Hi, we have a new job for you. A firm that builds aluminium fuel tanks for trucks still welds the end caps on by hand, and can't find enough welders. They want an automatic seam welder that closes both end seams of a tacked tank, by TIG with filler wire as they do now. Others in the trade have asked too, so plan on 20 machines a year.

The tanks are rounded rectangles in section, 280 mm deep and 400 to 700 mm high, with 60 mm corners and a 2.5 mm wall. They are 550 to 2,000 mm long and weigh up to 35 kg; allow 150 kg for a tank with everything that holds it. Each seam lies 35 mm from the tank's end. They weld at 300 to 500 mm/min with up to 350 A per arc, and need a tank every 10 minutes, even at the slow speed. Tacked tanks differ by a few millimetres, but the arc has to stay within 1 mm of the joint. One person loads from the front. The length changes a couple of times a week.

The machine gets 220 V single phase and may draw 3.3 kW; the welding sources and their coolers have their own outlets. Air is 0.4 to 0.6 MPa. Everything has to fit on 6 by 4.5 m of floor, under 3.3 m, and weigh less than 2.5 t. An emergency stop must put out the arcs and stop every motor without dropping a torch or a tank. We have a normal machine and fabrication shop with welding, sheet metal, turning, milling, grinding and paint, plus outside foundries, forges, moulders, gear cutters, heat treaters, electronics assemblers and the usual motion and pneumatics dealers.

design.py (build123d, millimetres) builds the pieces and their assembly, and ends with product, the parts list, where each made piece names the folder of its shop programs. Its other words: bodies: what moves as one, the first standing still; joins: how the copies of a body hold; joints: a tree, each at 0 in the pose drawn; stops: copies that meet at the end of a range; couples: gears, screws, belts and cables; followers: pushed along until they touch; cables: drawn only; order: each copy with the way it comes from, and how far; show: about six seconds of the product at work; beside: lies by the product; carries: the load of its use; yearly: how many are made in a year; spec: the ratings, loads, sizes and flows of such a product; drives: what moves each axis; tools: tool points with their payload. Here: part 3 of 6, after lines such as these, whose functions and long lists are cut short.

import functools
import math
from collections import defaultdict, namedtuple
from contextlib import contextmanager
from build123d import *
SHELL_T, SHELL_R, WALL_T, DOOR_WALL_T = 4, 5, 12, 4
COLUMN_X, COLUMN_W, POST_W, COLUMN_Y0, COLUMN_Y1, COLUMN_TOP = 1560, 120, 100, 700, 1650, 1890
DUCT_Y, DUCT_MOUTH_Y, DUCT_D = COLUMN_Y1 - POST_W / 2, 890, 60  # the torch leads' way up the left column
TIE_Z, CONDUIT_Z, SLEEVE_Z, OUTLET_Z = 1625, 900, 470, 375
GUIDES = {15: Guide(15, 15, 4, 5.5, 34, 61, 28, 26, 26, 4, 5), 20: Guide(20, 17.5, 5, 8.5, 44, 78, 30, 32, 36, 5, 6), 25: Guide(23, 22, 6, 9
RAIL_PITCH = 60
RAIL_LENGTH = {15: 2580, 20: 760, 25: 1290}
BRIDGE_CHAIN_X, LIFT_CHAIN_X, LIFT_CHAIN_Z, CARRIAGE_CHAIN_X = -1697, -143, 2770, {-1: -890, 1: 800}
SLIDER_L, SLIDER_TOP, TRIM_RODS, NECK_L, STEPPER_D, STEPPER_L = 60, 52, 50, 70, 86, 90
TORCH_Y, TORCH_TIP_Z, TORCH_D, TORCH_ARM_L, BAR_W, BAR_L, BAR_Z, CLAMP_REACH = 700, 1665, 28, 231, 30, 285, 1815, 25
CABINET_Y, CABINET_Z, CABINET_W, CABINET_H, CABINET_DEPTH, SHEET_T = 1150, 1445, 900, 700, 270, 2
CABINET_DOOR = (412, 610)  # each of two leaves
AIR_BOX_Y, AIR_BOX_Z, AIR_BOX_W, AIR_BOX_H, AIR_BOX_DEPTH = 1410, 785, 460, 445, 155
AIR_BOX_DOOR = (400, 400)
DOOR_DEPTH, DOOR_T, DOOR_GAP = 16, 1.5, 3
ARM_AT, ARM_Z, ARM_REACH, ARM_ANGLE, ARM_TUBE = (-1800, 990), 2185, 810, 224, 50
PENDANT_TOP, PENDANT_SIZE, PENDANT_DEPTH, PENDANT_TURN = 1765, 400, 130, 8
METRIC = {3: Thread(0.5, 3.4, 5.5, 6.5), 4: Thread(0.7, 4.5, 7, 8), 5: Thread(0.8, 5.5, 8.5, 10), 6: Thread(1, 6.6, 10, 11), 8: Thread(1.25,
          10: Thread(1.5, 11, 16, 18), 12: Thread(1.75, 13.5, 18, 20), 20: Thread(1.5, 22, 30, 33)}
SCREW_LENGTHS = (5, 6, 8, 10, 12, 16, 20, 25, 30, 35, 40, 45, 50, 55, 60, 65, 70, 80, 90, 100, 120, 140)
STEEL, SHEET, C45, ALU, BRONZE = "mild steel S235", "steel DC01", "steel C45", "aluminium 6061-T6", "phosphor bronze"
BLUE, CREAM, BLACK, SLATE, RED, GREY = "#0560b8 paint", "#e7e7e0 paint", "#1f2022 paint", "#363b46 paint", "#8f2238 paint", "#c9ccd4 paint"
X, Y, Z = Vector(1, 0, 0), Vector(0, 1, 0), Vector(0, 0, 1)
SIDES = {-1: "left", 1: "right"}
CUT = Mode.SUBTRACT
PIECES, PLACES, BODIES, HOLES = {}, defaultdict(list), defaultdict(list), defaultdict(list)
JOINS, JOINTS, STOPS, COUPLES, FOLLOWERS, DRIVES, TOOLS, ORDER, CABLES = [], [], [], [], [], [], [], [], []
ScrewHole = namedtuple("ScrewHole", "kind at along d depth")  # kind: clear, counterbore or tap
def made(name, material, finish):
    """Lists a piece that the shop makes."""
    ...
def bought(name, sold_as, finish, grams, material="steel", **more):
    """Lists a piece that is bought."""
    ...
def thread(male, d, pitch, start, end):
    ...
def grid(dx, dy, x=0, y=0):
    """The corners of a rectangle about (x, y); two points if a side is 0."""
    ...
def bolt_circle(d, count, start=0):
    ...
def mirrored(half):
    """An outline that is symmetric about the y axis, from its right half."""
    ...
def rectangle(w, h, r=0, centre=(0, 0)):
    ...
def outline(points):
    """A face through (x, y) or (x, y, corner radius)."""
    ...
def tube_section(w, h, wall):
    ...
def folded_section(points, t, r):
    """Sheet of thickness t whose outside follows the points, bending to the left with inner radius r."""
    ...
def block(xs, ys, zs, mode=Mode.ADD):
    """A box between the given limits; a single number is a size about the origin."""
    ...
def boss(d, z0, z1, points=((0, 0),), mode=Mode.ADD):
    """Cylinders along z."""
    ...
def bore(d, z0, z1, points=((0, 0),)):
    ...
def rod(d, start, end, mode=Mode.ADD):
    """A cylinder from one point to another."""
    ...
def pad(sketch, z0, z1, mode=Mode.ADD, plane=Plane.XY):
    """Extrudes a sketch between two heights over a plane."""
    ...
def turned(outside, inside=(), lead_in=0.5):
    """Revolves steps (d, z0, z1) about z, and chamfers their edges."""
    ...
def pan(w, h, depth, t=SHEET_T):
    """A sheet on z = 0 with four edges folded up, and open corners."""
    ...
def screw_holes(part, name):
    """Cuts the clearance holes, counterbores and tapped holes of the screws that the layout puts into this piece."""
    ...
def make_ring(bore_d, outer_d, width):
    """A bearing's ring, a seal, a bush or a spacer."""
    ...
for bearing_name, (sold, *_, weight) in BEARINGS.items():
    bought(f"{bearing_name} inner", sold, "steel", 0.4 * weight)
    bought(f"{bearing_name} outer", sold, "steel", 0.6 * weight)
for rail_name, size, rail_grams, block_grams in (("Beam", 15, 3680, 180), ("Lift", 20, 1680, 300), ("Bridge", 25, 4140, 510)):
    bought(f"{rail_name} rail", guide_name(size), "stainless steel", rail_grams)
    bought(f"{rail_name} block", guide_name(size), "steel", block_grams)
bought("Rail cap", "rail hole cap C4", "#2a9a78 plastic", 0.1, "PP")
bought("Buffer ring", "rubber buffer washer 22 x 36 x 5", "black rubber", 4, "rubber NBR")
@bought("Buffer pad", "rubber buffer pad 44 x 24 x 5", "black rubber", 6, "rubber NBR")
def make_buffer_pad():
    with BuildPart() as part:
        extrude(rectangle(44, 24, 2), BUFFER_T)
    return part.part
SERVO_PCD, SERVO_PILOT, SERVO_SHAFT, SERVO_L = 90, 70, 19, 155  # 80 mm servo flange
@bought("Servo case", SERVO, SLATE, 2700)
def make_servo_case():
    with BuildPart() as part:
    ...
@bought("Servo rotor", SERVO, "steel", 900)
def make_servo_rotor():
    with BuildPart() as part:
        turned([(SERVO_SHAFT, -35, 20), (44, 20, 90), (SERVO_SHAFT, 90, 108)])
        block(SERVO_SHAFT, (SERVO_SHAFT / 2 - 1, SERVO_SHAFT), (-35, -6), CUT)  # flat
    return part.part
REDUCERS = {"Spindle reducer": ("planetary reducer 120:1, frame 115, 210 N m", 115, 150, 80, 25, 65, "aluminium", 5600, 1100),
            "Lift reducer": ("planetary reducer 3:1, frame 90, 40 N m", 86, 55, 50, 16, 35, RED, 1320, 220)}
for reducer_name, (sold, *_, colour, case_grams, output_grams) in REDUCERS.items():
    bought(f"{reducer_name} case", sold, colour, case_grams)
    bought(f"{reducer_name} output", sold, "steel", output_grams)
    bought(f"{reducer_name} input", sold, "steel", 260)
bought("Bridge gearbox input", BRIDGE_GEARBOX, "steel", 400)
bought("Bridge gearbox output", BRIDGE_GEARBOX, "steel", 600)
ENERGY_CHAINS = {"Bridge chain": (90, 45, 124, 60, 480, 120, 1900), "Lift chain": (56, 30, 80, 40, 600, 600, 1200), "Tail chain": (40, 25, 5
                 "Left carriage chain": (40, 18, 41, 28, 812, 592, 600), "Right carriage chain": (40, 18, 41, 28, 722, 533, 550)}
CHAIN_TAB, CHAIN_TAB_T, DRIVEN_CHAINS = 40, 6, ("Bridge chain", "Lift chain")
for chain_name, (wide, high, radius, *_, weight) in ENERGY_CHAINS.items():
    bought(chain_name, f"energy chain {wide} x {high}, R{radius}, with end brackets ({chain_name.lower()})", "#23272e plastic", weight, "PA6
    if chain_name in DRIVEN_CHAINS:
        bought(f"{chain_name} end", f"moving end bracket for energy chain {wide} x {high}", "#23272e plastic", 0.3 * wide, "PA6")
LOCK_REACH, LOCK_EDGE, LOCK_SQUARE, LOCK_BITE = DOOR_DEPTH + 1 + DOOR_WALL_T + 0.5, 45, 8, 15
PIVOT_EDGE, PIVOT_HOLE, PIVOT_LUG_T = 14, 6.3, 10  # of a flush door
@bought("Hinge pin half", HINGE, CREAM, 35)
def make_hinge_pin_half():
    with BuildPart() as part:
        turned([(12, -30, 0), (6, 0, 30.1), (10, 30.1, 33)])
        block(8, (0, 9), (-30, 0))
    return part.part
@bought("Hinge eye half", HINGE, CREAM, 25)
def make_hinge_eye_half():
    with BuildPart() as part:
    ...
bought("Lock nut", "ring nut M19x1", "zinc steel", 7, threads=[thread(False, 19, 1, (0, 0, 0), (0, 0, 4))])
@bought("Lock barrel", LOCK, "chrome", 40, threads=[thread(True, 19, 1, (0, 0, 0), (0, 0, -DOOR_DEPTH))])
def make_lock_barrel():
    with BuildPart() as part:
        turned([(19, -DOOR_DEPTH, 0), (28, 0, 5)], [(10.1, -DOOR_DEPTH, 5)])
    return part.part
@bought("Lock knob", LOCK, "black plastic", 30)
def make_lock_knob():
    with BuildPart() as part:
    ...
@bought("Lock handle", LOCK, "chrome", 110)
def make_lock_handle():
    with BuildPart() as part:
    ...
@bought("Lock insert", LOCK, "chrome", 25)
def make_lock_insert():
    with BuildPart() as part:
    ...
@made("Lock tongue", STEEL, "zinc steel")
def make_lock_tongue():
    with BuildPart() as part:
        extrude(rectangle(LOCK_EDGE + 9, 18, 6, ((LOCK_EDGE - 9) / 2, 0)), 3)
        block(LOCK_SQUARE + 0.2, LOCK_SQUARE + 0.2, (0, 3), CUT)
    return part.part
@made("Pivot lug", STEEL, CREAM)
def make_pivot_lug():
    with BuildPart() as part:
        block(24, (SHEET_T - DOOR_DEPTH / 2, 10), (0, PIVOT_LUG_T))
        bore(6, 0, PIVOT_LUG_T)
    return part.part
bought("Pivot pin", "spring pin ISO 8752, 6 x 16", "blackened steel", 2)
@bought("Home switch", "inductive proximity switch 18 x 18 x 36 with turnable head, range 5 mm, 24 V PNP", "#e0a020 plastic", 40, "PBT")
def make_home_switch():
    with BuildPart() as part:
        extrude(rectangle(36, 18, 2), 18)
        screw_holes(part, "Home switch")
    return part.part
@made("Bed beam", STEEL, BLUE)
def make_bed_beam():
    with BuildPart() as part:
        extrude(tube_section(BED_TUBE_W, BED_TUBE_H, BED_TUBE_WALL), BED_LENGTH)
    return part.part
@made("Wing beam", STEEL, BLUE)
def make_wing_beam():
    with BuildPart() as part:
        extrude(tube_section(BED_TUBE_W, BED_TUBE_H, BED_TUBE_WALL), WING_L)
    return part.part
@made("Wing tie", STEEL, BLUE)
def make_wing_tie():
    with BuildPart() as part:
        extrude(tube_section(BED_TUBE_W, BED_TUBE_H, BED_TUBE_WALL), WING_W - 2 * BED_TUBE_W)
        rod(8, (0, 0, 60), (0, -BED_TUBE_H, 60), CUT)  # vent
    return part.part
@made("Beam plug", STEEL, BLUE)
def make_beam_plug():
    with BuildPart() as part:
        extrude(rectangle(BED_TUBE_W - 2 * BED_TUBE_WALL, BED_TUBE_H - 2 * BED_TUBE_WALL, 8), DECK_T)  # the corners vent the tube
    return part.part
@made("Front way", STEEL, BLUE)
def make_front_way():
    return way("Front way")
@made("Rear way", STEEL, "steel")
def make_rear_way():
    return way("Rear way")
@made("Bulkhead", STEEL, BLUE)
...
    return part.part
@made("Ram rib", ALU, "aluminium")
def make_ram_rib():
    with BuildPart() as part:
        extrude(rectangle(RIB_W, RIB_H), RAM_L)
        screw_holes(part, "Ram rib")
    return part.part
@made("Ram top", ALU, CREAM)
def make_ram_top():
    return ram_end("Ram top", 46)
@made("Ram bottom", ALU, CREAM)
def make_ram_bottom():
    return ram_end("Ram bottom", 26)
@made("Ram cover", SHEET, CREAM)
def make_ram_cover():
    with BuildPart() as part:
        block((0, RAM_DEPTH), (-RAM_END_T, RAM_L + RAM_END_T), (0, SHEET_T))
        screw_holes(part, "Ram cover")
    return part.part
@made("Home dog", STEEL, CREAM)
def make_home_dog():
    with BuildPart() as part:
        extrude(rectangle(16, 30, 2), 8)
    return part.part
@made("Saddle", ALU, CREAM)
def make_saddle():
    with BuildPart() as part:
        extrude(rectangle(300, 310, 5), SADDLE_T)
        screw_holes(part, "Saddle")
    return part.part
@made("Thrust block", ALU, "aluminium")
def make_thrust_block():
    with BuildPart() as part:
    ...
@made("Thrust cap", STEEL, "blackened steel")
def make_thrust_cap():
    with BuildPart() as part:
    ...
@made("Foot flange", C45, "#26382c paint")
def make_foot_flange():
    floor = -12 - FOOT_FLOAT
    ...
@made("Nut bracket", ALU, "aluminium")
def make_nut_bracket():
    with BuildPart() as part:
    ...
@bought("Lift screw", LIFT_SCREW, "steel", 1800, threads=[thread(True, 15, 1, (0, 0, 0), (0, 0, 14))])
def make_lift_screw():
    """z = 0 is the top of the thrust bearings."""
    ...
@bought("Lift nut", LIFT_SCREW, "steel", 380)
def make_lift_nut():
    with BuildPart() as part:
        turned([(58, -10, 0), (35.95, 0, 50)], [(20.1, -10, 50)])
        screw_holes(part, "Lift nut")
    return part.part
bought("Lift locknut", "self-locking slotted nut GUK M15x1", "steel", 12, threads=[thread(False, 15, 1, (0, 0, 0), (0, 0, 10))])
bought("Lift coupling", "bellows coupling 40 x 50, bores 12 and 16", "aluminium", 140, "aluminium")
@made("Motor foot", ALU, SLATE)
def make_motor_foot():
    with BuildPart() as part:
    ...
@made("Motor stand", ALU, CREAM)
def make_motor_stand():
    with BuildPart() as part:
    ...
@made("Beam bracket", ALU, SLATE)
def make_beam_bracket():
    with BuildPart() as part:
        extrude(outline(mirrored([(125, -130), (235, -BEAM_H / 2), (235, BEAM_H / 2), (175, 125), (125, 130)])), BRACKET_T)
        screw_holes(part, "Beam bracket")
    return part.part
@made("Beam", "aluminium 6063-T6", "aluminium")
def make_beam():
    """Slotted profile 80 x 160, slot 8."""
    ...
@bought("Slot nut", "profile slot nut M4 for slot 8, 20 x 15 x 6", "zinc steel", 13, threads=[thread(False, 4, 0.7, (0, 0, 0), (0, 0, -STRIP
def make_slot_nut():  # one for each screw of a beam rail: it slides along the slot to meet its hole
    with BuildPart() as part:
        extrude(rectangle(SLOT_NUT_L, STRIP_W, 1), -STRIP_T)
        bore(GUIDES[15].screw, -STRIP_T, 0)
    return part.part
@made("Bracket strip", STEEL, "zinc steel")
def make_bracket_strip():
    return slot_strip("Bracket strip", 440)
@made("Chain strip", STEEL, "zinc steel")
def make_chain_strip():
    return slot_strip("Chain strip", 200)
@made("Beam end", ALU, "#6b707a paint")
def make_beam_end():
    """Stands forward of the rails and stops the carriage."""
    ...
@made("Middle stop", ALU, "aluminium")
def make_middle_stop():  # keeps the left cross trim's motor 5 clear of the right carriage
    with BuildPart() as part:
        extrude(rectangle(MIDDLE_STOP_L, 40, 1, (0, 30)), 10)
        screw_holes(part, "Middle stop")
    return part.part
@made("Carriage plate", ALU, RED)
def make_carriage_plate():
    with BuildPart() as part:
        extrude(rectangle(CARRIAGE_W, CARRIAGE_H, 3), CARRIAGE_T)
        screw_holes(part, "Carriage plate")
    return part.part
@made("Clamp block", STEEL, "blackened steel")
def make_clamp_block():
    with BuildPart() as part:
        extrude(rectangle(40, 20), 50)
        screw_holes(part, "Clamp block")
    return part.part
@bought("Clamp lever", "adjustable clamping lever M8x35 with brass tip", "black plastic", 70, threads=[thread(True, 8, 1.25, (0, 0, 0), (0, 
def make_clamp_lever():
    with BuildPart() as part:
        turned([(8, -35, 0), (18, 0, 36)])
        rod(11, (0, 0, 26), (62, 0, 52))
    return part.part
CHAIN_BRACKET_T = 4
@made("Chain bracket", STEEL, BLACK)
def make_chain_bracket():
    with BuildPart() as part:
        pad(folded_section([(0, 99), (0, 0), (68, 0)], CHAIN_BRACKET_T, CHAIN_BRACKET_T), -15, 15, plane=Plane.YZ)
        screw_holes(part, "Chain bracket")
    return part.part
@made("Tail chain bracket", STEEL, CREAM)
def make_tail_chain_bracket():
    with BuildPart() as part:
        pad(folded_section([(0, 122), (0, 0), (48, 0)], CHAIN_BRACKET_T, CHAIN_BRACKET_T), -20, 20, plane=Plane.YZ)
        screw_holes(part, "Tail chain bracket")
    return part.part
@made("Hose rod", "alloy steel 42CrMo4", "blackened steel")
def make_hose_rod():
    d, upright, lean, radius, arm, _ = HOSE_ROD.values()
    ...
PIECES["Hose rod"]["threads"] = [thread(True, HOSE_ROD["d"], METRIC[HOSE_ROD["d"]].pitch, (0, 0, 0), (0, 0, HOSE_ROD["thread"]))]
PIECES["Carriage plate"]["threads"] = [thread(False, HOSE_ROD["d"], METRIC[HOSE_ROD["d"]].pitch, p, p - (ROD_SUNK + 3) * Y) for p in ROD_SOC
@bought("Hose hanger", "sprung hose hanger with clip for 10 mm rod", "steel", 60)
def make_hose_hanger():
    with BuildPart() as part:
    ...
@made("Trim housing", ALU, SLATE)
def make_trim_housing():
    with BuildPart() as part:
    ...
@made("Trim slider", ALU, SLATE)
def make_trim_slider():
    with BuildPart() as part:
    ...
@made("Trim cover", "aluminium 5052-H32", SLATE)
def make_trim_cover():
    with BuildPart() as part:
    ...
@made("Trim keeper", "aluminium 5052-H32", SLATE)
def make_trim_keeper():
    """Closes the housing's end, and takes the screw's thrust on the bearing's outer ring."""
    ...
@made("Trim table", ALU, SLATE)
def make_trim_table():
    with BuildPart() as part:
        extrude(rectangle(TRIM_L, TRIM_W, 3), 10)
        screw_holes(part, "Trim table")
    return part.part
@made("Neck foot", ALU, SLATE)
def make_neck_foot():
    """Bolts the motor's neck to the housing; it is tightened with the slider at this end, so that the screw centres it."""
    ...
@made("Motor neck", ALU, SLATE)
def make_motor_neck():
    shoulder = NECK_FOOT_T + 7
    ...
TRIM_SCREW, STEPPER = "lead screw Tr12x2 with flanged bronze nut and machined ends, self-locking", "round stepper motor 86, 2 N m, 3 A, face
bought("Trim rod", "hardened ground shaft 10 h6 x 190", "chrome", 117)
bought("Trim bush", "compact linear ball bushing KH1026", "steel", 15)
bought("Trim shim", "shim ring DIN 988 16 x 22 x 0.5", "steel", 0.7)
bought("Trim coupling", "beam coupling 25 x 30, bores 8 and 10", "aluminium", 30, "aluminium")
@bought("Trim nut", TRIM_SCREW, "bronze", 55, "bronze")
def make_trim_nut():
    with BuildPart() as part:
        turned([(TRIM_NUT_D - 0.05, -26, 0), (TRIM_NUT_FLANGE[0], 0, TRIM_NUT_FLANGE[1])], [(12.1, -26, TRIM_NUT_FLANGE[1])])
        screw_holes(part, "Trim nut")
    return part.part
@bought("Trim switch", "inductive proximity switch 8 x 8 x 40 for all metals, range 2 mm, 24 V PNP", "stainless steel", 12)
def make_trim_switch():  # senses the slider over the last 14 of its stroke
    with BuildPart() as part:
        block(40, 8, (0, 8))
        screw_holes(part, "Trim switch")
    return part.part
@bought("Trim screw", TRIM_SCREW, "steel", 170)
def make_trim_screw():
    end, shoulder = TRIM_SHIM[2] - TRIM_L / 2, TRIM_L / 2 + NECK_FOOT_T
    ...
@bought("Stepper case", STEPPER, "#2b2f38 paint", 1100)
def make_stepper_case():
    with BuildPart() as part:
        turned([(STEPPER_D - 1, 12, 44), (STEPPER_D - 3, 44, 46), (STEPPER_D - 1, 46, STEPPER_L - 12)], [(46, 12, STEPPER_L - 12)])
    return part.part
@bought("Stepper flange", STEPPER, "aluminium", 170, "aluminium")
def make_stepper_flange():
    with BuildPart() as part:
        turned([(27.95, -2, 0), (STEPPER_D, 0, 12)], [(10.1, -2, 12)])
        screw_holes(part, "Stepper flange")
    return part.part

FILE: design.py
@bought("Stepper cap", STEPPER, "aluminium", 150, "aluminium")
def make_stepper_cap():
    with BuildPart() as part:
        boss(STEPPER_D, STEPPER_L - 12, STEPPER_L)
        chamfer(part.edges().group_by(Axis.Z)[-1], 4)
    return part.part


@bought("Stepper rotor", STEPPER, "steel", 480)
def make_stepper_rotor():
    with BuildPart() as part:
        turned([(10, -29, 12.1), (45, 12.1, STEPPER_L - 12.1)])
        block((4.5, 10), 10, (-29, -10), CUT)  # flat
    return part.part


@made("Arm foot", ALU, BLACK)
def make_arm_foot():
    with BuildPart() as part:
        extrude(rectangle(SLIDER_L, 70, 3), 12)
        screw_holes(part, "Arm foot")
    return part.part


@made("Torch arm", ALU, BLACK)
def make_torch_arm():
    with BuildPart() as part:
        extrude(rectangle(BAR_W, 70), TORCH_ARM_L)
        screw_holes(part, "Torch arm")
    return part.part


@made("Torch bar", ALU, "aluminium")
def make_torch_bar():
    with BuildPart() as part:
        extrude(rectangle(BAR_W, BAR_W), BAR_L)
        screw_holes(part, "Torch bar")
    return part.part


@made("Torch clamp", ALU, SLATE)
def make_torch_clamp():
    """A slit collar about the torch; the bar lies at -x."""
    with BuildPart() as part:
        extrude(outline([(-CLAMP_REACH, -21), (18, -21, 6), (18, -11), (34, -11, 2), (34, 11, 2), (18, 11), (18, 21, 6), (-CLAMP_REACH, 21)]), 20)
        bore(TORCH_D, 0, 20)
        block((0, 34), 2, (0, 20), CUT)
        screw_holes(part, "Torch clamp")
    return part.part


TORCH, WIRE_GUIDE = "water-cooled TIG machine torch 400 A with insulated barrel", "cold wire guide with torch clip and three-way adjuster"


@bought("Torch body", TORCH, "#23262c plastic", 450, "PA6")
def make_torch_body():
    """z = 0 is the electrode's tip; the lead enters at -x."""
    with BuildPart() as part:
        turned([(TORCH_D, 58, 222), (12, 222, 246), (18, 246, 256)], lead_in=1)
        rod(20, (0, 0, 205), (-22, 0, 205))
    return part.part


@bought("Torch cup", TORCH, "#d58ab4 plastic", 30, "ceramic")
def make_torch_cup():
    with BuildPart() as part:
        revolve(Plane.XZ * outline([(0, 0), (1.6, 4), (1.6, 20), (6, 20), (6, 7), (8, 7), (13, 26), (13, 58), (0, 58)]), Axis.Z)
    return part.part


NOZZLE_TIP, NOZZLE_END = Vector(14, 0, 4), Vector(80, 0, 38)  # points at the pool, and stays above the electrode's tip


@bought("Wire adjuster", WIRE_GUIDE, "aluminium", 260, "aluminium")
def make_wire_adjuster():
    with BuildPart() as part:
        pad(rectangle(78, 40, 6, (10, 0)), 98, 122)  # clip
        block((24, 62), 26, (62, 98))
        block((46, 62), 20, (13, 62))
        boss(14, 122, 142, [(40, 0)])  # height knob
        rod(16, (62, 0, 78), (92, 0, 78))  # reach knob
        rod(16, (44, -13, 80), (44, -36, 80))  # side knob
        bore(TORCH_D, 98, 122)
        rod(9, NOZZLE_TIP, NOZZLE_END, CUT)
        screw_holes(part, "Wire adjuster")
    return part.part


@bought("Wire nozzle", WIRE_GUIDE, "brass", 40, "brass")
def make_wire_nozzle():
    with BuildPart() as part:
        rod(5, NOZZLE_TIP, NOZZLE_END)
        rod(9, NOZZLE_TIP + (NOZZLE_END - NOZZLE_TIP) * 0.25, NOZZLE_END)
    return part.part


# ---------------------------------------------------------------- Cabinets
# A cabinet's back lies on z = 0; +x is toward the machine's front, y is up.

CABINET_LIP, SILL_H = CABINET_W / 2 - CABINET_DOOR[0] - 1.5 * DOOR_GAP, (CABINET_H - CABINET_DOOR[1]) / 2 - SHEET_T - DOOR_GAP
DOUBLER_L, DOUBLER_T, MOUNTING_PLATE_T, BOSS_H = 394, 10, 4, 15
MULLION_DEEP, MULLION_T, MULLION_EDGE = DOOR_DEPTH + 0.5 + DOOR_T, 3, DOOR_GAP / 2 + LOCK_BITE
FAN_AT, FAN_SIZE, FAN_T = (-217, 143), 205, 12  # the fan's place on the front side: up, out from the column
SOCKETS_UP, SOCKET_OUT, THERMOSTAT_AT = (121, 26, -50), 66, (-153, 71)
CABINET_X, POST_Y = -COLUMN_X - COLUMN_W / 2, COLUMN_Y0 + POST_W / 2
CONDUIT_OUT, CONDUIT_R, CONDUIT_RIBS = 170, 150, 19
CHAIN_HOLE, CHAIN_HOLE_X, CHAIN_HOLE_Y, ENTRY_PLATE_T = (42, 40, 4), BRIDGE_CHAIN_X + 22, 1020, 10
# The cables from the cabinet's units to the bridge: place across and outward in the bridge chain, diameter
BRIDGE_CABLES = {"Servo drive-1": (-23, -6, 11), "Servo drive-2": (-36, -6, 11), "Controller-1": (-14, -1, 4), "DC driver-1": (-7, -13, 6), "DC driver-2": (-7, -5, 6),
                 **{f"Stepper driver-{k}": (2 - 9 * k, 8, 7) for k in (1, 2, 3, 4)}}
MAIN_SWITCH_AT = Vector(CABINET_X - 170, CABINET_Y + CABINET_W / 2, 1330)
AIR_WAY_X, AIR_WAY_Y = CABINET_X - 90, AIR_BOX_Y - 130  # leads pass straight through the air box here
MAINS_AT, HOME_LEAD_AT = Vector(CABINET_X - 80, CABINET_Y + CABINET_W / 2, 1130), Vector(CABINET_X - 60, CABINET_Y + CABINET_W / 2, 1760)
LIMIT_LEAD_AT = HOME_LEAD_AT - 25 * X


@made("Cabinet wrap", SHEET, CREAM)
def make_cabinet_wrap():
    half, high = CABINET_W / 2, CABINET_H / 2 - SHEET_T
    with BuildPart() as part:
        line = mirrored([(-half + CABINET_LIP, CABINET_DEPTH), (-half, CABINET_DEPTH), (-half, 0)])
        pad(folded_section(line, SHEET_T, SHEET_T), -high, high, plane=Plane.XZ)
        pad(rectangle(125, 125, 4, FAN_AT), half - SHEET_T, half, CUT, Plane.YZ)
        for k in range(8):  # air outlet at the rear
            pad(rectangle(6, 140, 2, (160 + 16 * k, CABINET_DEPTH / 2)), -half, SHEET_T - half, CUT, Plane.YZ)
        screw_holes(part, "Cabinet wrap")
    return part.part


def cabinet_lid():
    extrude(rectangle(CABINET_W, CABINET_DEPTH, 2 * SHEET_T, (0, CABINET_DEPTH / 2)), SHEET_T)


def chain_hole(t):
    across, along, r = CHAIN_HOLE
    pad(rectangle(along, across, r, (CABINET_Y - CHAIN_HOLE_Y, CABINET_X - CHAIN_HOLE_X)), 0, t, CUT)


@made("Cabinet top", SHEET, CREAM)
def make_cabinet_top():
    with BuildPart() as part:
        cabinet_lid()
        chain_hole(SHEET_T)
        screw_holes(part, "Cabinet top")
    return part.part


@made("Doubler", STEEL, CREAM)
def make_doubler():  # leads the pendant arm's moment from the top into the walls
    with BuildPart() as part:
        extrude(rectangle(DOUBLER_L, CABINET_DEPTH - 2 * SHEET_T, 4, ((CABINET_W - DOUBLER_L) / 2 - SHEET_T, CABINET_DEPTH / 2)), DOUBLER_T)
        chain_hole(DOUBLER_T)
        screw_holes(part, "Doubler")
    return part.part


@made("Cabinet bottom", SHEET, CREAM)
def make_cabinet_bottom():
    with BuildPart() as part:
        cabinet_lid()
        screw_holes(part, "Cabinet bottom")
    return part.part


@made("Cabinet sill", SHEET, CREAM)
def make_cabinet_sill():
    with BuildPart() as part:
        extrude(rectangle(CABINET_W - 2 * CABINET_LIP, SILL_H), SHEET_T)
    return part.part


@made("Front leaf", SHEET, CREAM)
def make_front_leaf():
    with BuildPart() as part:
        door(CABINET_DOOR)
        screw_holes(part, "Front leaf")
    return part.part


@made("Rear leaf", SHEET, CREAM)
def make_rear_leaf():
    with BuildPart() as part:
        pan(*CABINET_DOOR, MULLION_DEEP - DOOR_T, DOOR_T)
        screw_holes(part, "Rear leaf")
    return part.part


@made("Leaf lip", SHEET, CREAM)
def make_leaf_lip():  # the front leaf shuts on it, and so keeps the rear leaf shut
    with BuildPart() as part:
        extrude(rectangle(20, CABINET_DOOR[1] - 60, 2), DOOR_T)
    return part.part


@made("Mullion", STEEL, CREAM)
def make_mullion():
    with BuildPart() as part:
        pad(folded_section([(-32, 20), (-32, 0), (MULLION_EDGE, 0)], MULLION_T, MULLION_T), -CABINET_DOOR[1] / 2, CABINET_DOOR[1] / 2, plane=Plane.XZ)
        screw_holes(part, "Mullion")
    return part.part


@made("Mullion tab", STEEL, CREAM)
def make_mullion_tab():
    with BuildPart() as part:
        extrude(rectangle(40, 56), 6)
        screw_holes(part, "Mullion tab")
    return part.part


@made("Chain trough", SHEET, CREAM)
def make_chain_trough():
    with BuildPart() as part:
        pad(folded_section([(-54, 60), (-54, 0), (54, 0), (54, 60)], SHEET_T, SHEET_T), -430, 425, plane=Plane.YZ)
        pad(folded_section([(0, 0), (430, 0), (430, 60)], SHEET_T, SHEET_T), -49, 49, plane=Plane.XZ)  # closes the front
        across, along, r = CHAIN_HOLE
        pad(rectangle(along, across, r, (CABINET_Y - CHAIN_HOLE_Y, CHAIN_HOLE_X - BRIDGE_CHAIN_X)), 0, SHEET_T, CUT)
        pad(rectangle(DUCT_D + 20, 80, 10, (CABINET_Y - DUCT_MOUTH_Y, 56)), -54, -50, CUT, Plane.XZ)  # the torch leads come in here
        screw_holes(part, "Chain trough")
    return part.part


@made("Plate boss", STEEL, CREAM)
def make_plate_boss():
    with BuildPart() as part:
        boss(20, 0, BOSS_H)
        screw_holes(part, "Plate boss")
    return part.part


@made("Mounting plate", STEEL, "zinc steel")
def make_mounting_plate():
    with BuildPart() as part:
        extrude(rectangle(760, 580, 5), MOUNTING_PLATE_T)
        screw_holes(part, "Mounting plate")
    return part.part


# Units on the mounting plate: sold as, width, height, depth, grams, finish, places
PANEL_UNITS = {
    "Servo drive": ("AC servo drive 220 V 750 W, 5 A rated, 15 A peak, with safe torque off", 55, 160, 160, 1300, "#2b2f38 plastic", [(320, 170), (250, 170), (180, 170)]),
    "Stepper driver": ("stepper driver 24 to 50 V, 4.2 A", 34, 112, 76, 280, "#1f4a36 plastic", [(90, 170), (40, 170), (-10, 170), (-60, 170)]),
    "DC driver": ("reversing DC motor driver 24 V 10 A, with current limit", 34, 112, 76, 250, "#50555e plastic", [(-190, -30), (-240, -30), (-290, -30)]),
    "Power supply": ("power supply 220 V to 24 V, 25 A, 600 W, fused", 85, 125, 128, 1500, "aluminium", [(-180, 170)]),
    "Mains filter": ("mains filter 250 V 20 A", 55, 100, 45, 400, "aluminium", [(-300, 170)]),
    "Controller": ("CNC motion controller with PLC, 8 axes, 24 V 15 W", 220, 110, 70, 1100, "#50555e plastic", [(265, -30)])}
# Units on the 35 mm top-hat rail (EN 60715): sold as, width, height, depth, grams, finish, place along it
RAIL_UNITS = {
    "Breaker": ("circuit breaker 2-pole C20, 230 V", 36, 82, 72, 230, "white plastic", -240),
    "Contactor": ("contactor 25 A, coil 24 V", 45, 78, 88, 370, "#50555e plastic", -170),
    "Safety relay": ("two-channel emergency stop relay 24 V", 23, 100, 112, 200, "#e0c020 plastic", -105),
    "Motor contactor": ("DC contactor 24 V 32 A, coil 24 V", 45, 78, 88, 370, "#50555e plastic", -65),
    "Motor terminals": ("row of 7 fuse terminals with their return terminals, 2.5 mm2", 50, 48, 46, 110, "#8d9198 plastic", -12),
    "Terminal row": ("row of 40 rail terminals 2.5 mm2, with 12 fuse terminals and 8 earth terminals", 210, 48, 46, 400, "#8d9198 plastic", 120)}
for unit_name, (sold, *_, weight, colour, _) in (PANEL_UNITS | RAIL_UNITS).items():
    bought(unit_name, sold, colour, weight, "PC-ABS V0" if "plastic" in colour else colour)


@functools.cache
def make_panel_unit(name):
    _, w, h, depth, *_ = PANEL_UNITS[name]
    with BuildPart() as part:
        block(w, h + 30, (0, 3))  # mounting ears
        block(w, h, (3, depth - 10))
        for side in (-1, 1):  # keyed terminal plugs
            block(0.6 * w, (side * 0.1 * h, side * 0.4 * h), (depth - 10, depth))
        screw_holes(part, name)
    return part.part


@functools.cache
def make_rail_unit(name):
    _, w, h, depth, *_ = RAIL_UNITS[name]
    with BuildPart() as part:
        block(w, h, (3, 0.7 * depth))
        block(w, 0.55 * h, (0.7 * depth, depth))
        block(w, 35, (6.5, 7.5), CUT)
        block(w, 34, (0, 6.5), CUT)
        for y in (-20, -17, 17, 20):  # free the two latches
            block(w, (y - 0.5, y + 0.5), (7.5 if abs(y) < 18 else 0, 25), CUT)
    return part.part


@bought("Hat rail", "top-hat rail EN 60715, 35 x 7.5 x 600", "zinc steel", 200)
def make_hat_rail():
    with BuildPart() as part:
        pad(outline(mirrored([(13.5, 0), (13.5, 6.5), (17.5, 6.5), (17.5, 7.5), (12.5, 7.5), (12.5, 1)])), -300, 300, plane=Plane.YZ)
        screw_holes(part, "Hat rail")
    return part.part


BOARD_SIZE, BOARD_T, BOARD_AT = (206, 90), 1.6, (-40, -30)
BOARD_HOLES = [(x, y) for x in (-98, 0, 98) for y in (-40, 40)]
bought("Board spacer", "nylon spacer 3.2 x 7 x 8", "white plastic", 0.3, "PA6")


@made("Relay board", "FR4", "green plastic")
def make_relay_board():
    with BuildPart() as part:
        extrude(rectangle(*BOARD_SIZE), BOARD_T)
        bore(3.2, 0, BOARD_T, BOARD_HOLES)
    return part.part


FILTER_FAN, HANDHELD = "filter fan 205, 24 V 6 W, with thermostat", "handheld CNC keypad 24 V with emergency stop and holder"


@bought("Filter mat", FILTER_FAN, "#55585c plastic", 10, "PET")
def make_filter_mat():
    with BuildPart() as part:
        block(180, 176, (2, 5))
    return part.part


@bought("Filter fan", FILTER_FAN, "#ecece6 plastic", 600, "ABS")
def make_filter_fan():
    with BuildPart() as part:
        extrude(rectangle(FAN_SIZE, FAN_SIZE, 5), FAN_T)
        block(120, 120, (-40, 0))
        bore(114, -40, 2)
        add(make_filter_mat(), mode=CUT)
        with Locations((0, 0, FAN_T)):
            with GridLocations(0, 12, 1, 15):  # louvres
                Box(180, 5, 14, mode=CUT)
        screw_holes(part, "Filter fan")
    return part.part


bought("Thermostat knob", FILTER_FAN, "#2a1e1c plastic", 15, "ABS")


@bought("Handheld", HANDHELD, "#b9bcc4 plastic", 700, "ABS")
def make_handheld():
    with BuildPart() as part:
        pad(outline(mirrored([(52, -138, 18), (52, -10, 20), (66, 10, 20), (66, 138, 18)])), 12, 44)
        block(70, (-60, 130), (0, 12))  # holder
        pad(folded_section([(52, 130), (45, 178), (-45, 178), (-52, 130)], 12, 10), 14, 28)  # carrying loop
        boss(22, 44, 48, [(-46, 118)])  # key switch
        block((-47, -45), (113, 123), (45, 48), CUT)
        screw_holes(part, "Handheld")
    return part.part


@bought("Handheld face", HANDHELD, "#30353e plastic", 40, "PC")
def make_handheld_face():
    with BuildPart() as part:
        extrude(outline(mirrored([(46, -128, 10), (46, -5), (56, 14), (56, 98, 4)])), 1)
        block(100, (28, 92), (0.5, 1), CUT)  # screen
    return part.part


@bought("Handheld keys", HANDHELD, "#e4e6ea plastic", 20, "silicone")
def make_handheld_keys():
    with BuildPart() as part:
        for x, y, across, down in ((0, 10, 5, 1), (17, -28, 3, 2), (0, -74, 5, 3)):  # soft keys, function keys, number keys
            with Locations((x, y, 1.5)):
                with GridLocations(17, 17, across, down):
                    Box(13, 12, 3)
        boss(30, 0, 3, [(-26, -28)])  # jog pad
        with Locations((0, -113, 1.5)):  # start, hold and stop
            with GridLocations(29, 0, 3, 1):
                Box(23, 15, 3)
        with Locations((0, -52, 0.25)):  # the mat's webs
            with GridLocations(17, 0, 5, 1):
                Box(2, 120, 0.5)
            Box(68, 2, 0.5)
    return part.part


bought("Handheld stop", HANDHELD, "#c4203c plastic", 20, "PA6")
bought("Handheld dial", HANDHELD, "black plastic", 10, "PA6")


@bought("Panel socket", "flanged circular connector 28, keyed, with angled plug", "aluminium", 90, "aluminium")
def make_panel_socket():
    with BuildPart() as part:
        extrude(rectangle(40, 40, 4), 6)
        turned([(22, -12, 0), (28, 0, 30), (22, 30, 50)])
        screw_holes(part, "Panel socket")
    return part.part


bought("Gland nut", "ring nut M63x1.5", "#b9bcc4 plastic", 8, "PA6", threads=[thread(False, 63, 1.5, (0, 0, 0), (0, 0, 6))])


@bought("Conduit gland", "push-in conduit gland M63x1.5", "#b9bcc4 plastic", 65, "PA6", threads=[thread(True, 63, 1.5, (0, 0, 0), (0, 0, -10))])
def make_conduit_gland():
    with BuildPart() as part:
        turned([(63, -10, 0), (74, 0, 28)], [(54, -10, 14), (58, 14, 28)])
    return part.part


@bought("Conduit", "corrugated conduit 58, bore 51", "black plastic", 130, "PA6")
def make_conduit():
    """Comes down the z axis and leaves along +x."""
    bend = Axis((CONDUIT_R, 0, CONDUIT_R), -Y)
    with BuildPart() as part:
        for d, mode in ((55, Mode.ADD), (51, CUT)):
            revolve(Face(Wire.make_circle(d / 2, Plane.XY.offset(CONDUIT_R))), bend, 90, mode=mode)
            rod(d + 3 * (mode != CUT), (0, 0, CONDUIT_R), (0, 0, CABINET_Z - CABINET_H / 2 - 14 - CONDUIT_Z), mode)
            rod(d + 3 * (mode != CUT), (CONDUIT_R, 0, 0), (CONDUIT_OUT - 3, 0, 0), mode)
        rib = make_ring(53, 60, 6).moved(Pos(0, 0, CONDUIT_R - 3))
        add([rib.rotate(bend, 90 * k / (CONDUIT_RIBS + 1)) for k in range(1, CONDUIT_RIBS + 1)])
    return part.part


@bought("Mains gland", "cord grip M20x1.5 for 12 mm cable", "black plastic", 10, "PA6", threads=[thread(True, 20, 1.5, (0, 0, 0), (0, 0, -10))])
def make_mains_gland():
    with BuildPart() as part:
        turned([(20, -10, 0), (27, 0, 6), (24, 6, 24)], [(12.2, -10, 24)])
    return part.part


@bought("Entry plate", "split cable entry plate 54 x 80 with nine sealing inserts, IP54", "#50555e plastic", 50, "PA6")
def make_entry_plate():
    with BuildPart() as part:
        extrude(rectangle(54, 80, 4), ENTRY_PLATE_T)
        for across, outward, d in BRIDGE_CABLES.values():
            bore(d, 0, ENTRY_PLATE_T, [(BRIDGE_CHAIN_X - across - CHAIN_HOLE_X, outward)])
        screw_holes(part, "Entry plate")
    return part.part


@bought("Main switch", "padlockable main switch 2-pole, 230 V 32 A", "#e0c020 plastic", 180, "PA6")
def make_main_switch():
    with BuildPart() as part:
        extrude(rectangle(64, 64, 5), 12)
        turned([(44, -50, 0), (50, 0, 20)])
        block(10, 48, (20, 38))
        screw_holes(part, "Main switch")
    return part.part


@bought("Mains plug", "plug IEC 60309, 2P+E, 230 V 32 A", "#1c5fb8 plastic", 230, "PA6")
def make_mains_plug():
    with BuildPart() as part:
        turned([(30, 0, 30), (64, 30, 110), (57, 110, 155)], lead_in=1)
        bore(51, 115, 155)
        boss(6, 115, 150, bolt_circle(25, 3, -90))
    return part.part


bought("Grip nut", "ring nut M20x1.5", "black plastic", 2, "PA6", threads=[thread(False, 20, 1.5, (0, 0, 0), (0, 0, 6))])


@bought("Source plug", "plug IEC 60309, 3P+E, 400 V 63 A", "#c4203c plastic", 600, "PA6")
def make_source_plug():
    with BuildPart() as part:
        turned([(44, 0, 40), (90, 40, 170), (70, 170, 237)], lead_in=1)
        bore(62, 175, 237)
        boss(8, 175, 230, bolt_circle(36, 4))
    return part.part


@bought("Hose plug", "quick-coupling plug DN 7.2 for 8 mm hose", "brass", 25, "brass")
def make_hose_plug():
    with BuildPart() as part:
        turned([(16, 0, 20), (12, 20, 30), (10, 30, 40)], [(6, 0, 40)])
    return part.part


@bought("Earth lug", "toothed ring terminal M6 for 4 mm2", "steel", 3, "copper")
def make_earth_lug():
    with BuildPart() as part:
        extrude(rectangle(12, 26, 5, (0, -7)), 1)
        boss(7, 1, 12, [(0, -15)])
        bore(6.4, 0, 1)
    return part.part


@made("Air box", SHEET, CREAM)
def make_air_box():
    with BuildPart() as part:
        pan(AIR_BOX_W, AIR_BOX_H, AIR_BOX_DEPTH)
        screw_holes(part, "Air box")
    return part.part


@made("Air box frame", SHEET, CREAM)
def make_air_box_frame():
    with BuildPart() as part:
        extrude(rectangle(AIR_BOX_W, AIR_BOX_H, 3), SHEET_T)
        pad(rectangle(AIR_BOX_DOOR[0] + 2 * DOOR_GAP, AIR_BOX_DOOR[1] + 2 * DOOR_GAP, 2), 0, SHEET_T, CUT)
    return part.part


@made("Air box door", SHEET, CREAM)
def make_air_box_door():
    with BuildPart() as part:
        door(AIR_BOX_DOOR)
        screw_holes(part, "Air box door")
    return part.part


@made("Door strike", STEEL, CREAM)
def make_door_strike():  # stops the door, and the lock's tongue turns behind it
    with BuildPart() as part:
        block((AIR_BOX_DOOR[0] / 2 - LOCK_BITE, AIR_BOX_W / 2 - SHEET_T), 80, (0, DOOR_WALL_T))
    return part.part


@bought("Air unit", "air filter-regulator G1/4, 0.4 to 0.6 MPa, with gauge and pressure switch", "aluminium", 700, "aluminium")
def make_air_unit():
    with BuildPart() as part:
        block(130, 40, (0, 4))
        block(70, 50, (4, 64))
        rod(44, (0, -110, 36), (0, 70, 36))
        boss(42, 64, 84)
        screw_holes(part, "Air unit")
    return part.part


@bought("Valve island", "valve island 24 V: 5/3 air valve with vented centre, 3/2 dump valve, two argon valves with flow switches", "#50555e plastic", 1100, "aluminium")
def make_valve_island():
    with BuildPart() as part:
        block(130, 70, (0, 4))
        block(96, 70, (4, 30))
        with Locations(*((x, 10, 48) for x in (-36, -12, 12, 36))):
            Box(18, 110, 36)
        screw_holes(part, "Valve island")
    return part.part


# ---------------------------------------------------------------- Pendant

SWIVEL, PENDANT_CASE = "support arm swivel 50 with friction torque hinge and end stops", "aluminium pendant enclosure 400 x 400 x 130 with corners and handles"
SWIVEL_SEAT, ELBOW_SEAT = 45, 40  # where a tube's end lies: over the swivel's face, and from the elbow's corner
PANEL_SIZE, SCREEN_AT, SCREEN_SIZE = 300, (-32, 22), (200, 150)


@bought("Swivel foot", SWIVEL, GREY, 350, "aluminium")
def make_swivel_foot():
    with BuildPart() as part:
        extrude(rectangle(76, 76, 8), 16)
        turned([(44, 15, 28), (52, 28, 36)])
        bore(32, 0, 36)
        screw_holes(part, "Swivel foot")
    return part.part


@bought("Swivel socket", SWIVEL, GREY, 450, "aluminium")
def make_swivel_socket():
    with BuildPart() as part:
        pad(rectangle(64, 64, 8), 16, 100)
        bore(44.1, 16, 28)
        bore(52.1, 27.95, 36.1)
        bore(32, 36, SWIVEL_SEAT)
        block(ARM_TUBE, ARM_TUBE + 0.4, (SWIVEL_SEAT, 100), CUT)
        screw_holes(part, "Swivel socket")
    return part.part


@bought("Arm elbow", "support arm elbow 50, die-cast", GREY, 700, "aluminium")
def make_arm_elbow():
    """One socket opens along +x, the other downward."""
    with BuildPart() as part:
        pad(outline([(-32, -105), (32, -105), (32, -44), (44, -32), (95, -32), (95, 32), (4, 32), (-32, -4)]), -32, 32, plane=Plane.XZ)
        pad(outline([(-20, -50), (20, -50), (20, -34), (34, -20), (50, -20), (50, 20), (8, 20), (-20, -8)]), -20, 20, CUT, Plane.XZ)
        block((ELBOW_SEAT, 95), ARM_TUBE + 0.4, ARM_TUBE, CUT)
        block(ARM_TUBE, ARM_TUBE + 0.4, (-105, -ELBOW_SEAT), CUT)
        screw_holes(part, "Arm elbow")
    return part.part


def arm_tube(name, length):
    with BuildPart() as part:
        extrude(tube_section(ARM_TUBE, ARM_TUBE, 5), length)
        screw_holes(part, name)
    return part.part


@made("Arm upright", STEEL, GREY)
def make_arm_upright():
    return arm_tube("Arm upright", ARM_Z - CABINET_Z - CABINET_H / 2 - SWIVEL_SEAT - ELBOW_SEAT)


@made("Arm boom", STEEL, GREY)
def make_arm_boom():
    return arm_tube("Arm boom", ARM_REACH - 2 * ELBOW_SEAT)


@made("Arm drop", STEEL, GREY)
def make_arm_drop():
    return arm_tube("Arm drop", ARM_Z - PENDANT_TOP - SWIVEL_SEAT - ELBOW_SEAT)


CORNER = 48


@bought("Pendant case", PENDANT_CASE, "#d3d7e2 paint", 3600, "aluminium")
def make_pendant_case():
    """The front lies on z = 0."""
    with BuildPart() as part:
        block(PENDANT_SIZE, PENDANT_SIZE - 2 * CORNER, (-PENDANT_DEPTH, 0))
        block(PENDANT_SIZE - 2 * CORNER, PENDANT_SIZE, (-PENDANT_DEPTH, 0))
        chamfer([e for e in part.edges().group_by(Axis.Z)[-1] if e.length > 2 * CORNER], 10)
        block(PANEL_SIZE + 1, PANEL_SIZE + 1, (-4, 0), CUT)
        block(PANEL_SIZE - 24, PANEL_SIZE - 24, (-12, 0), CUT)
        block(PANEL_SIZE - 24, PENDANT_SIZE - 12, (4 - PENDANT_DEPTH, -12), CUT)
        rod(32, (0, 0, -PENDANT_DEPTH / 2), (0, PENDANT_SIZE, -PENDANT_DEPTH / 2), CUT)
        screw_holes(part, "Pendant case")
    return part.part


@bought("Pendant corner", PENDANT_CASE, "#4d5868 paint", 120, "aluminium")
def make_pendant_corner():
    with BuildPart() as part:
        pad(outline([(0, 0), (CORNER, 0), (CORNER, CORNER - 20), (CORNER - 20, CORNER), (0, CORNER)]), -PENDANT_DEPTH, 0)
    return part.part


@bought("Pendant handle", PENDANT_CASE, "#b4b8c2 paint", 250, "aluminium")
def make_pendant_handle():
    with BuildPart() as part:
        for y in (-150, 108):
            pad(outline([(0, -14), (60, -14, 12), (60, 14, 12), (0, 14)]), -y - 42, -y, plane=Plane.XZ)
        rod(18, (46, -110, 0), (46, 110, 0))
    return part.part


# Buttons on the pendant: sold as, head diameter, finish, places
BUTTONS = {"Red button": ("push button 22 mm, red, 24 V", 30, "#b01c38 plastic", [(108, 54)]),
           "Green button": ("push button 22 mm, green, 24 V", 28, "#128a68 plastic", [(108, 4), (-52, -100)]),
           "Emergency stop": ("emergency stop button 22 mm, two channels", 40, "#c4203c plastic", [(108, -48)]),
           "Power lamp": ("pilot lamp 22 mm, 24 V 0.5 W", 28, "#d8c8a4 plastic", [(-108, -100)]),
           "Mode selector": ("selector switch 22 mm, 24 V", 28, "black plastic", [(2, -100)]),
           "Pause button": ("mushroom button 22 mm, yellow, 24 V", 40, "#d2ae5c plastic", [(54, -100)]),
           "Start button": ("mushroom button 22 mm, green, 24 V", 40, "#2aa08c plastic", [(106, -100)])}
for button_name, (sold, _, colour, _) in BUTTONS.items():
    bought(button_name, sold, colour, 45, "PA6", threads=[thread(True, 22, 1, (0, 0, 0), (0, 0, -16))])
bought("Button nut", "ring nut M22x1", "black plastic", 2, "PA6", threads=[thread(False, 22, 1, (0, 0, 0), (0, 0, 7))])


@functools.cache
def make_button(name):
    head = BUTTONS[name][1]
    with BuildPart() as part:
        front = [(29, 0, 12), (head, 12, 24)] if head > 30 else [(head, 0, 8), (head - 6, 8, 13)]
        turned([(20, -45, -16), (22, -16, 0), *front], lead_in=1.4)
    return part.part


@made("Pendant panel", "aluminium 5052-H32", "#c4c5d0 paint")
def make_pendant_panel():
    with BuildPart() as part:
        extrude(rectangle(PANEL_SIZE, PANEL_SIZE, 6), 3)
        pad(rectangle(SCREEN_SIZE[0] - 19, SCREEN_SIZE[1] - 19, 1, SCREEN_AT), 0, 3, CUT)
        bore(22.5, 0, 3, [p for *_, places in BUTTONS.values() for p in places])  # IEC 60947-5-1
        screw_holes(part, "Pendant panel")
    return part.part


TOUCH_PANEL = "touch panel 7 inch, 24 V 7 W"


@bought("Touch panel", TOUCH_PANEL, "#a4acbc plastic", 600, "ABS")
def make_touch_panel():
    with BuildPart() as part:
        extrude(rectangle(*SCREEN_SIZE, 4), 9)
        pad(rectangle(SCREEN_SIZE[0] - 20, SCREEN_SIZE[1] - 20, 1), -34, 0)
        block(156, 90, (7, 9), CUT)
        screw_holes(part, "Touch panel")
    return part.part


@bought("Touch screen", TOUCH_PANEL, "#6f7688 plastic", 60, "glass")
def make_touch_screen():
    with BuildPart() as part:
        block(156, 90, (7, 8.5))
    return part.part


# ---------------------------------------------------------------- Welding sources and coolers
# Each stands on the floor behind the bed, with its front on y = 0.

COOLER, SOURCE = "torch water cooler 220 V 260 W, 10 l, with flow switch", "AC/DC TIG welding power source 380 V, 500 A"
COOLER_SIZE, COOLER_AT = (320, 580, 400), ((-625, 2480), (1160, 2720))
SOURCE_SIZE, SOURCE_AT = (380, 740, 760), ((-160, 2480), (1930, 2730))
SOURCE_PORTS = {"water in": -120, "water out": -80, "cooler": -40, "argon": 0, "control": 120}


def unit_case(size, lift, louvres):
    """A sheet case on four feet, with two banks of louvres and six screws in each side."""
    w, depth, high = size
    pad(outline(mirrored([(w / 2, lift), (w / 2, high, 14)])), -depth, -6, plane=Plane.XZ)
    boss(50, 0, lift, grid(w - 70, depth - 100, y=depth / 2))
    with Locations(*((x, y, z) for x, y in grid(w, 0.3 * depth, y=depth / 2) for z in louvres)):
        Box(8, 0.2 * depth, 9, mode=CUT)
    for y in (30, depth - 25):
        for z in (lift + 25, (lift + high) / 2, high - 60):
            rod(10, (-w / 2 - 3, y, z), (w / 2 + 3, y, z))


@bought("Cooler case", COOLER, "#0a62bc paint", 15000)
def make_cooler_case():
    with BuildPart() as part:
        unit_case(COOLER_SIZE, 15, range(80, 340, 22))
        top = COOLER_SIZE[2]
        pad(folded_section([(315, top), (315, top + 35), (185, top + 35), (185, top)], 10, 12), -12, 12, plane=Plane.YZ)  # handle
    return part.part


@bought("Cooler front", COOLER, BLACK, 1000)
def make_cooler_front():
    w, _, high = COOLER_SIZE
    with BuildPart() as part:
        pad(outline(mirrored([(w / 2, 15), (w / 2, high, 14)])), -6, 0, plane=Plane.XZ)
        for z in (270, 315, 360):  # water couplings, and the flow switch's socket
            rod(26, (120, 0, z), (120, -25, z))
    return part.part


@bought("Cooler gauge", COOLER, "#9aa0a8 plastic", 30, "PC")
def make_cooler_gauge():
    with BuildPart() as part:
        extrude(rectangle(20, 190, 9), 3)
    return part.part


bought("Cooler switch", COOLER, "#c4203c plastic", 10, "PA6")
bought("Cooler cap", COOLER, "black plastic", 30, "PP")


@bought("Source case", SOURCE, "#c9cac6 paint", 47000)
def make_source_case():
    with BuildPart() as part:
        unit_case(SOURCE_SIZE, 50, range(160, 620, 26))
        w, depth, high = SOURCE_SIZE
        for s in SIDES:
            block((s * (w / 2 - 2), s * w / 2), (0, depth), (high - 36, high - 33), CUT)  # the lid's seam
    return part.part


@bought("Source grille", SOURCE, "#0a62bc paint", 1500)
def make_source_grille():
    w, _, high = SOURCE_SIZE
    with BuildPart() as part:
        pad(outline(mirrored([(w / 2, 250), (w / 2, high, 14)])), -6, 14, plane=Plane.XZ)
        with Locations(*((x, -14, z) for x in (-105, 25) for z in range(290, 540, 26))):
            Box(105, 20, 12, mode=CUT)
        block(w - 20, (-18, -14), (250, 275))  # ledge over the terminals
    return part.part


@bought("Source terminals", SOURCE, "#16222c paint", 1500)
def make_source_terminals():
    with BuildPart() as part:
        block(SOURCE_SIZE[0], (0, 6), (50, 250))
        for x in (-120, 0, 120):
            rod(50, (x, 0, 130), (x, -25, 130))  # welding sockets
        for x in SOURCE_PORTS.values():
            rod(20, (x, 0, 205), (x, -25, 205))
    return part.part


# ---------------------------------------------------------------- Layout: where each copy goes, in the order of assembly

open_bodies, open_groups = ["frame"], [ORDER]
BODIES["frame"] = []


def at(x, y, z, up=Z, right=None):
    """A frame whose z axis is up. Unless right is given, a frame on a wall has its y axis upright."""
    up = Vector(up)
    return Plane((x, y, z), x_dir=right or (X if abs(up.Z) > 0.5 else Z.cross(up)), z_dir=up).location


def flipped(frame, z=0):
    return frame * at(0, 0, z, -Z)


def up_of(frame):
    return Plane(frame).z_dir


def numbers(vector):
    return [round(v, 6) + 0.0 for v in vector]


def place_of(copy):
    name, _, number = copy.rpartition("-")
    return PLACES[name][int(number) - 1]


@contextmanager
def link(name):
    """What is put in here moves as one body."""
    open_bodies.append(name)
    yield name
    open_bodies.pop()


def step(way, travel=120):
    """Opens a step of the order: way is where its pieces come from (and how far, unless it is a unit vector), a list of moves outward, or a word."""
    if isinstance(way, Vector):
        how = {"from": numbers(way.normalized()), "travel": round(way.length) if way.length > 2 else travel}
    else:
        how = {"in_place": way} if isinstance(way, str) else {"path": [numbers(v) for v in way]}
    open_groups[-1].append({"put": [], **how})
    return open_groups[-1][-1]


@contextmanager
def aside(name, way):
    """What is put in here is built aside, and then fitted as a whole."""
    open_groups.append([])
    yield
    steps = open_groups.pop()
    open_groups[-1].append({"group": name, "steps": steps})
    step(way, 700)["put"].append(f"@{name}")


def meanwhile(copies, shift):
    """These copies are pushed off their places during the last step."""
    if copies:
        open_groups[-1][-1]["aside"] = dict.fromkeys(copies, numbers(shift))


def join(a, b, word):
    JOINS.append([a, b, word])

def also(name, place, body=None, **joins):
    """Adds a copy to the open step; joins are given as weld=copy or press=[copies]."""
    PLACES[name].append(place)
    copy = f"{name}-{len(PLACES[name])}"
    BODIES[body or open_bodies[-1]].append(copy)
    open_groups[-1][-1]["put"].append(copy)
    for word, others in joins.items():
        for other in [others] if isinstance(others, str) else others:
            join(copy, other, word)
    return copy


def put(name, place, way=None, body=None, **joins):
    """Fits one copy, from along its own z axis unless a way is given."""
    step(way or up_of(place))
    return also(name, place, body, **joins)


def hole(copy, kind, mouth, d, depth):
    """Notes a hole that goes down from the frame mouth into the copy's piece."""
    own = Plane(place_of(copy).inverse() * mouth)
    new = ScrewHole(kind, Vector(numbers(own.origin)), Vector(numbers(-own.z_dir)), d, depth)
    middle = lambda h: h.at + h.along * h.depth / 2
    holes = HOLES[copy.rpartition("-")[0]]
    if not any(h.d == d and (middle(h) - middle(new)).length < 0.01 for h in holes):
        holes.append(new)

def screw_name(standard, d, length):
    name = f"{dict(ISO4762='Cap', ISO7380='Button', ISO4026='Set', ISO4017='Hex')[standard]} screw M{d}x{length}"
    PIECES[name] = {"bought": f"{standard} M{d}x{length}", "finish": "zinc steel" if standard == "ISO7380" else "blackened steel"}
    return name


def screws(d, face, points, grip, through, into, bite=None, sunk=0, standard="ISO4762", way=None):
    """Screws at points of a joint face, with their heads grip above it, and their holes in the copies that they pass and enter."""
    # Every screw and set screw goes in with medium threadlocker
    length = next(n for n in SCREW_LENGTHS if n >= grip + (bite or 1.2 * d))
    step(way or up_of(face), length + sunk + 5)
    for x, y in points:
        also(screw_name(standard, d, length), face * Pos(x, y, grip))
        for copy in through:
            hole(copy, "clear", face * Pos(x, y, grip + sunk), METRIC[d].clear, grip + sunk)
        if sunk:
            hole(through[0], "counterbore", face * Pos(x, y, grip + sunk), METRIC[d].bore, sunk)
        if into:
            hole(into, "tap", face * Pos(x, y), d, math.ceil(length - grip + 1.6 * METRIC[d].pitch))


button_screws = functools.partial(screws, standard="ISO7380")


def set_screw(d, tip, wall, into, deep=2, length=None):
    """A screw whose tip bears at the frame tip, through a hub's wall that lies so deep in a housing."""
    length = length or next(n for n in SCREW_LENGTHS if n >= wall - 2)
    hole(into, "tap", tip * Pos(0, 0, wall), d, wall + 1)
    put(screw_name("ISO4026", d, length), tip * Pos(0, 0, length), up_of(tip) * (length + deep))


def hex_nut(d, place, way=None):
    PIECES[f"Nut M{d}"] = {"bought": f"ISO4032 M{d}", "finish": "blackened steel"}
    put(f"Nut M{d}", place, way)


def bolts(d, face, points, grip, through, standard="ISO4762", nut_way=None, proud=None):
    """Screws with their nuts under the face."""
    screws(d, face, points, grip, through, None, proud or d, standard=standard)
    for x, y in points:
        hex_nut(d, flipped(face * Pos(x, y)), nut_way or -10 * up_of(face))


def jack_screw(d, tip, gap, wall, into):
    """An adjusting screw with its lock nut, in a tapped wall that begins gap above the frame tip."""
    length = next(n for n in SCREW_LENGTHS if n >= gap + wall + d)
    hole(into, "tap", tip * Pos(0, 0, gap + wall), d, wall)
    hex_nut(d, tip * Pos(0, 0, gap + wall))
    put(screw_name("ISO4017", d, length), tip * Pos(0, 0, length), up_of(tip) * (length + 2))


def stop_screw(d, face, proud, wall, into):
    """A cap screw with its lock nut, whose head ends so far proud of the face of a tapped wall."""
    length = max(n for n in SCREW_LENGTHS if n <= proud - d + wall)
    hole(into, "tap", face, d, wall)
    hex_nut(d, face)
    return put(screw_name("ISO4762", d, length), face * Pos(0, 0, proud - d), up_of(face) * (length + 2))


def grommet(copy, mouth, d, t):
    """A cable hole in a wall of thickness t, lined to a bore of d."""
    name = f"Grommet {d}x{t}"
    bought(name, f"rubber grommet, bore {d}, for a {t} mm wall", "black rubber", round(d * (t + 11) / 110, 1), "rubber EPDM")
    hole(copy, "clear", mouth, d + 4, t)
    put(name, mouth)


def bearing(name, place, way, shaft_body, housing_body=None):
    """Both rings of a bearing: returns the inner and the outer."""
    return put(f"{name} inner", place, way, shaft_body), also(f"{name} outer", place, housing_body)


def joint(name, kind, on, frame, limits=None, **more):
    """The body of this name moves about or along the frame's z axis."""
    JOINTS.append({"name": name, "type": kind, "on": on, "moves": name, "at": numbers(frame.position), "axis": numbers(up_of(frame)),
                   **({"range": list(limits)} if limits else {}), **more})


def stopped(name, *pairs):
    """The two copies that meet at the lower end of a joint's range, and those at the upper end."""
    limits = next(j["range"] for j in JOINTS if j["name"] == name)
    STOPS.extend({"joint": name, "at": end, "between": list(pair)} for end, pair in zip(limits, pairs) if pair)


def couple(follows, drive, ratio, between, **more):
    COUPLES.append({"follows": follows, "drive": drive, **({"ratio": ratio} if ratio else {}), "between": list(between), **more})


def drive(name, by, rated, peak, speed, brake=False):
    DRIVES.append({"joint": name, "by": list(by), "rated": rated, "peak": peak, "speed": speed, "brake": brake})


def rail_holes(size):
    count = (RAIL_LENGTH[size] - 20) // RAIL_PITCH + 1
    return [((k - (count - 1) / 2) * RAIL_PITCH, 0) for k in range(count)]


def guide(name, size, seat, into, blocks, shift, lip=0, pads=()):
    """A profile rail along the seat's x axis, with a block for each (place along it, body); the blocks shift to uncover the last screws."""
    sizes, points = GUIDES[size], rail_holes(size)
    rail = put(f"{name} rail", seat)
    riders = [also(f"{name} block", seat * Pos(x, 0), body) for x, body in blocks]
    covered = [p for p in points if any(abs(p[0] - x) < sizes.block_l / 2 + 7 for x, _ in blocks)]
    for row, pushed in (([p for p in points if p not in covered], []), (covered, riders)):
        screws(sizes.screw, seat * Pos(0, 0, -lip), row, sizes.rail_h - sizes.sunk + lip, [rail, *pads], into, sizes.screw, sizes.sunk)
        meanwhile(pushed, Plane(seat).x_dir * shift)
        if name == "Beam":
            step(up_of(seat))
            for x, _ in row:
                also("Rail cap", seat * Pos(x, 0, sizes.rail_h - 1.2), press=rail)
            meanwhile(pushed, Plane(seat).x_dir * shift)
    return riders


def block_screws(size, blocks, plate, t, sunk=0):
    """They end 1 short of the floor of the blocks' blind threads."""
    sizes = GUIDES[size]
    for copy in blocks:
        face, points = place_of(copy) * Pos(0, 0, sizes.height), grid(sizes.along, sizes.across)
        screws(sizes.block_screw, face, points, t - sunk, [plate], None, sizes.tapped - 1, sunk)
        for x, y in points:
            hole(copy, "tap", face * Pos(x, y), sizes.block_screw, sizes.tapped)


def servo(flange, gearbox, hub, body):
    """A servo motor on a gearbox: returns its case and its rotor."""
    case, rotor = put("Servo case", flange), also("Servo rotor", flange, body)
    screws(6, flange, bolt_circle(SERVO_PCD, 4, 45), 10, [case], gearbox)
    hole(gearbox, "clear", flange * at(0, 43, -14, Y), 9, 26)  # reaches the hub's screw
    with link(body):
        set_screw(6, flange * at(0, SERVO_SHAFT / 2 - 1, -14, Y), 11.5, hub, deep=30)
    return case, rotor


def servo_reducer(name, face, output_place, output_body, motor_body):
    """A planetary reducer with its servo: returns case, output, input and the motor."""
    flange = face * Pos(0, 0, REDUCERS[name][2])
    case, output, hub = put(f"{name} case", face, 200 * up_of(face)), also(f"{name} output", output_place, output_body), also(f"{name} input", flange, motor_body)
    return case, output, hub, servo(flange, case, hub, motor_body)


def home_switch(face, on):
    switch = put("Home switch", face)
    screws(3, face, grid(22, 0), 11, [switch], on, sunk=7)


def chain_tab(place, name, side):
    """The outer face of a chain's fixed (-1) or moving (1) end bracket."""
    _, height, r, _, fixed, moving, _ = ENERGY_CHAINS[name]
    return place * at((fixed if side < 0 else moving) + CHAIN_TAB / 2, side * (r + height / 2), 0, side * Y, X)


def chain_screwed_down(d, chain, into, lip=0):
    face = flipped(chain_tab(place_of(chain), chain.rpartition("-")[0], -1), lip)
    button_screws(d, face, grid(20, 0), CHAIN_TAB_T + lip, [chain], into, d)


def chain_end(name, place, carrier):
    """The bracket by which a servo axis pulls its chain."""
    tab = chain_tab(place, name, 1)
    end = put(f"{name} end", tab, -30 * up_of(tab))
    button_screws(5, flipped(tab), grid(0, 30), CHAIN_TAB_T, [end], carrier)


def chain_holes(chain, bracket, tab):
    for x, y in grid(0, 20):
        for copy in (chain, bracket):
            hole(copy, "clear", tab * Pos(x, y, CHAIN_BRACKET_T), METRIC[5].clear, CHAIN_BRACKET_T + CHAIN_TAB_T)


def earth_point(face, into, sheet=None):
    """A ring terminal under a screw of its own, on bare metal."""
    t = SHEET_T if sheet else 0
    put("Earth lug", face)
    screws(6, face * Pos(0, 0, -t), [(0, 0)], t + 1, [sheet] if sheet else [], into, 9 - t)


def quarter_turn(rotor, face):
    """A lock in the outer face of the open body's door; its tongue points along +x."""
    leaf = open_bodies[-1]
    barrel, grip = put("Lock barrel", face), also(rotor, face, f"{leaf} lock")
    put("Lock nut", flipped(face, -DOOR_T))
    with link(f"{leaf} lock"):
        put("Lock tongue", flipped(face, -LOCK_REACH))
        button_screws(6, flipped(face, -LOCK_REACH - 2.8), [(0, 0)], 0.2, [], grip)
    joint(f"{leaf} lock", "hinge", leaf, face, (0, 90), holds_by=[barrel, grip])


def hung_door(name, size, face, wall):
    """A door over the face of a wall: hinges at -x, a quarter-turn lock at +x."""
    on, leaf = open_bodies[-1], name.lower()
    hinges = [face * at(-size[0] / 2 - 8, y, 9, -Y, -X) for y in (90 - size[1] / 2, size[1] / 2 - 90)]
    with link(leaf), aside(leaf, [-20 * Plane(face).x_dir, 150 * up_of(face)]):  # the tongue slips behind the wall
        panel = put(name, flipped(face, DOOR_DEPTH + 1))
        quarter_turn("Lock knob", face * Pos(size[0] / 2 - LOCK_EDGE, 0, DOOR_DEPTH + 1))
    for hinge in hinges:  # welded on before painting; the door then stands open while the drive goes in
        put("Hinge pin half", hinge, up_of(face), weld=wall)
        also("Hinge eye half", hinge, leaf, weld=panel)
    joint(leaf, "hinge", on, hinges[0], (0, 180), after={f"{leaf} lock": 90}, holds_by="hand")


def pivots(size, face):
    """Frames that point out of a flush door's edges at -y and +y."""
    return [face * at(PIVOT_EDGE - size[0] / 2, k * size[1] / 2, -DOOR_DEPTH / 2, k * Y, k * X) for k in (-1, 1)]


def pivot_lugs(size, face, jambs):
    return [put("Pivot lug", pivot * Pos(0, 0, 0.3), [-20 * up_of(pivot), 100 * up_of(face)], weld=jamb) for pivot, jamb in zip(pivots(size, face), jambs)]
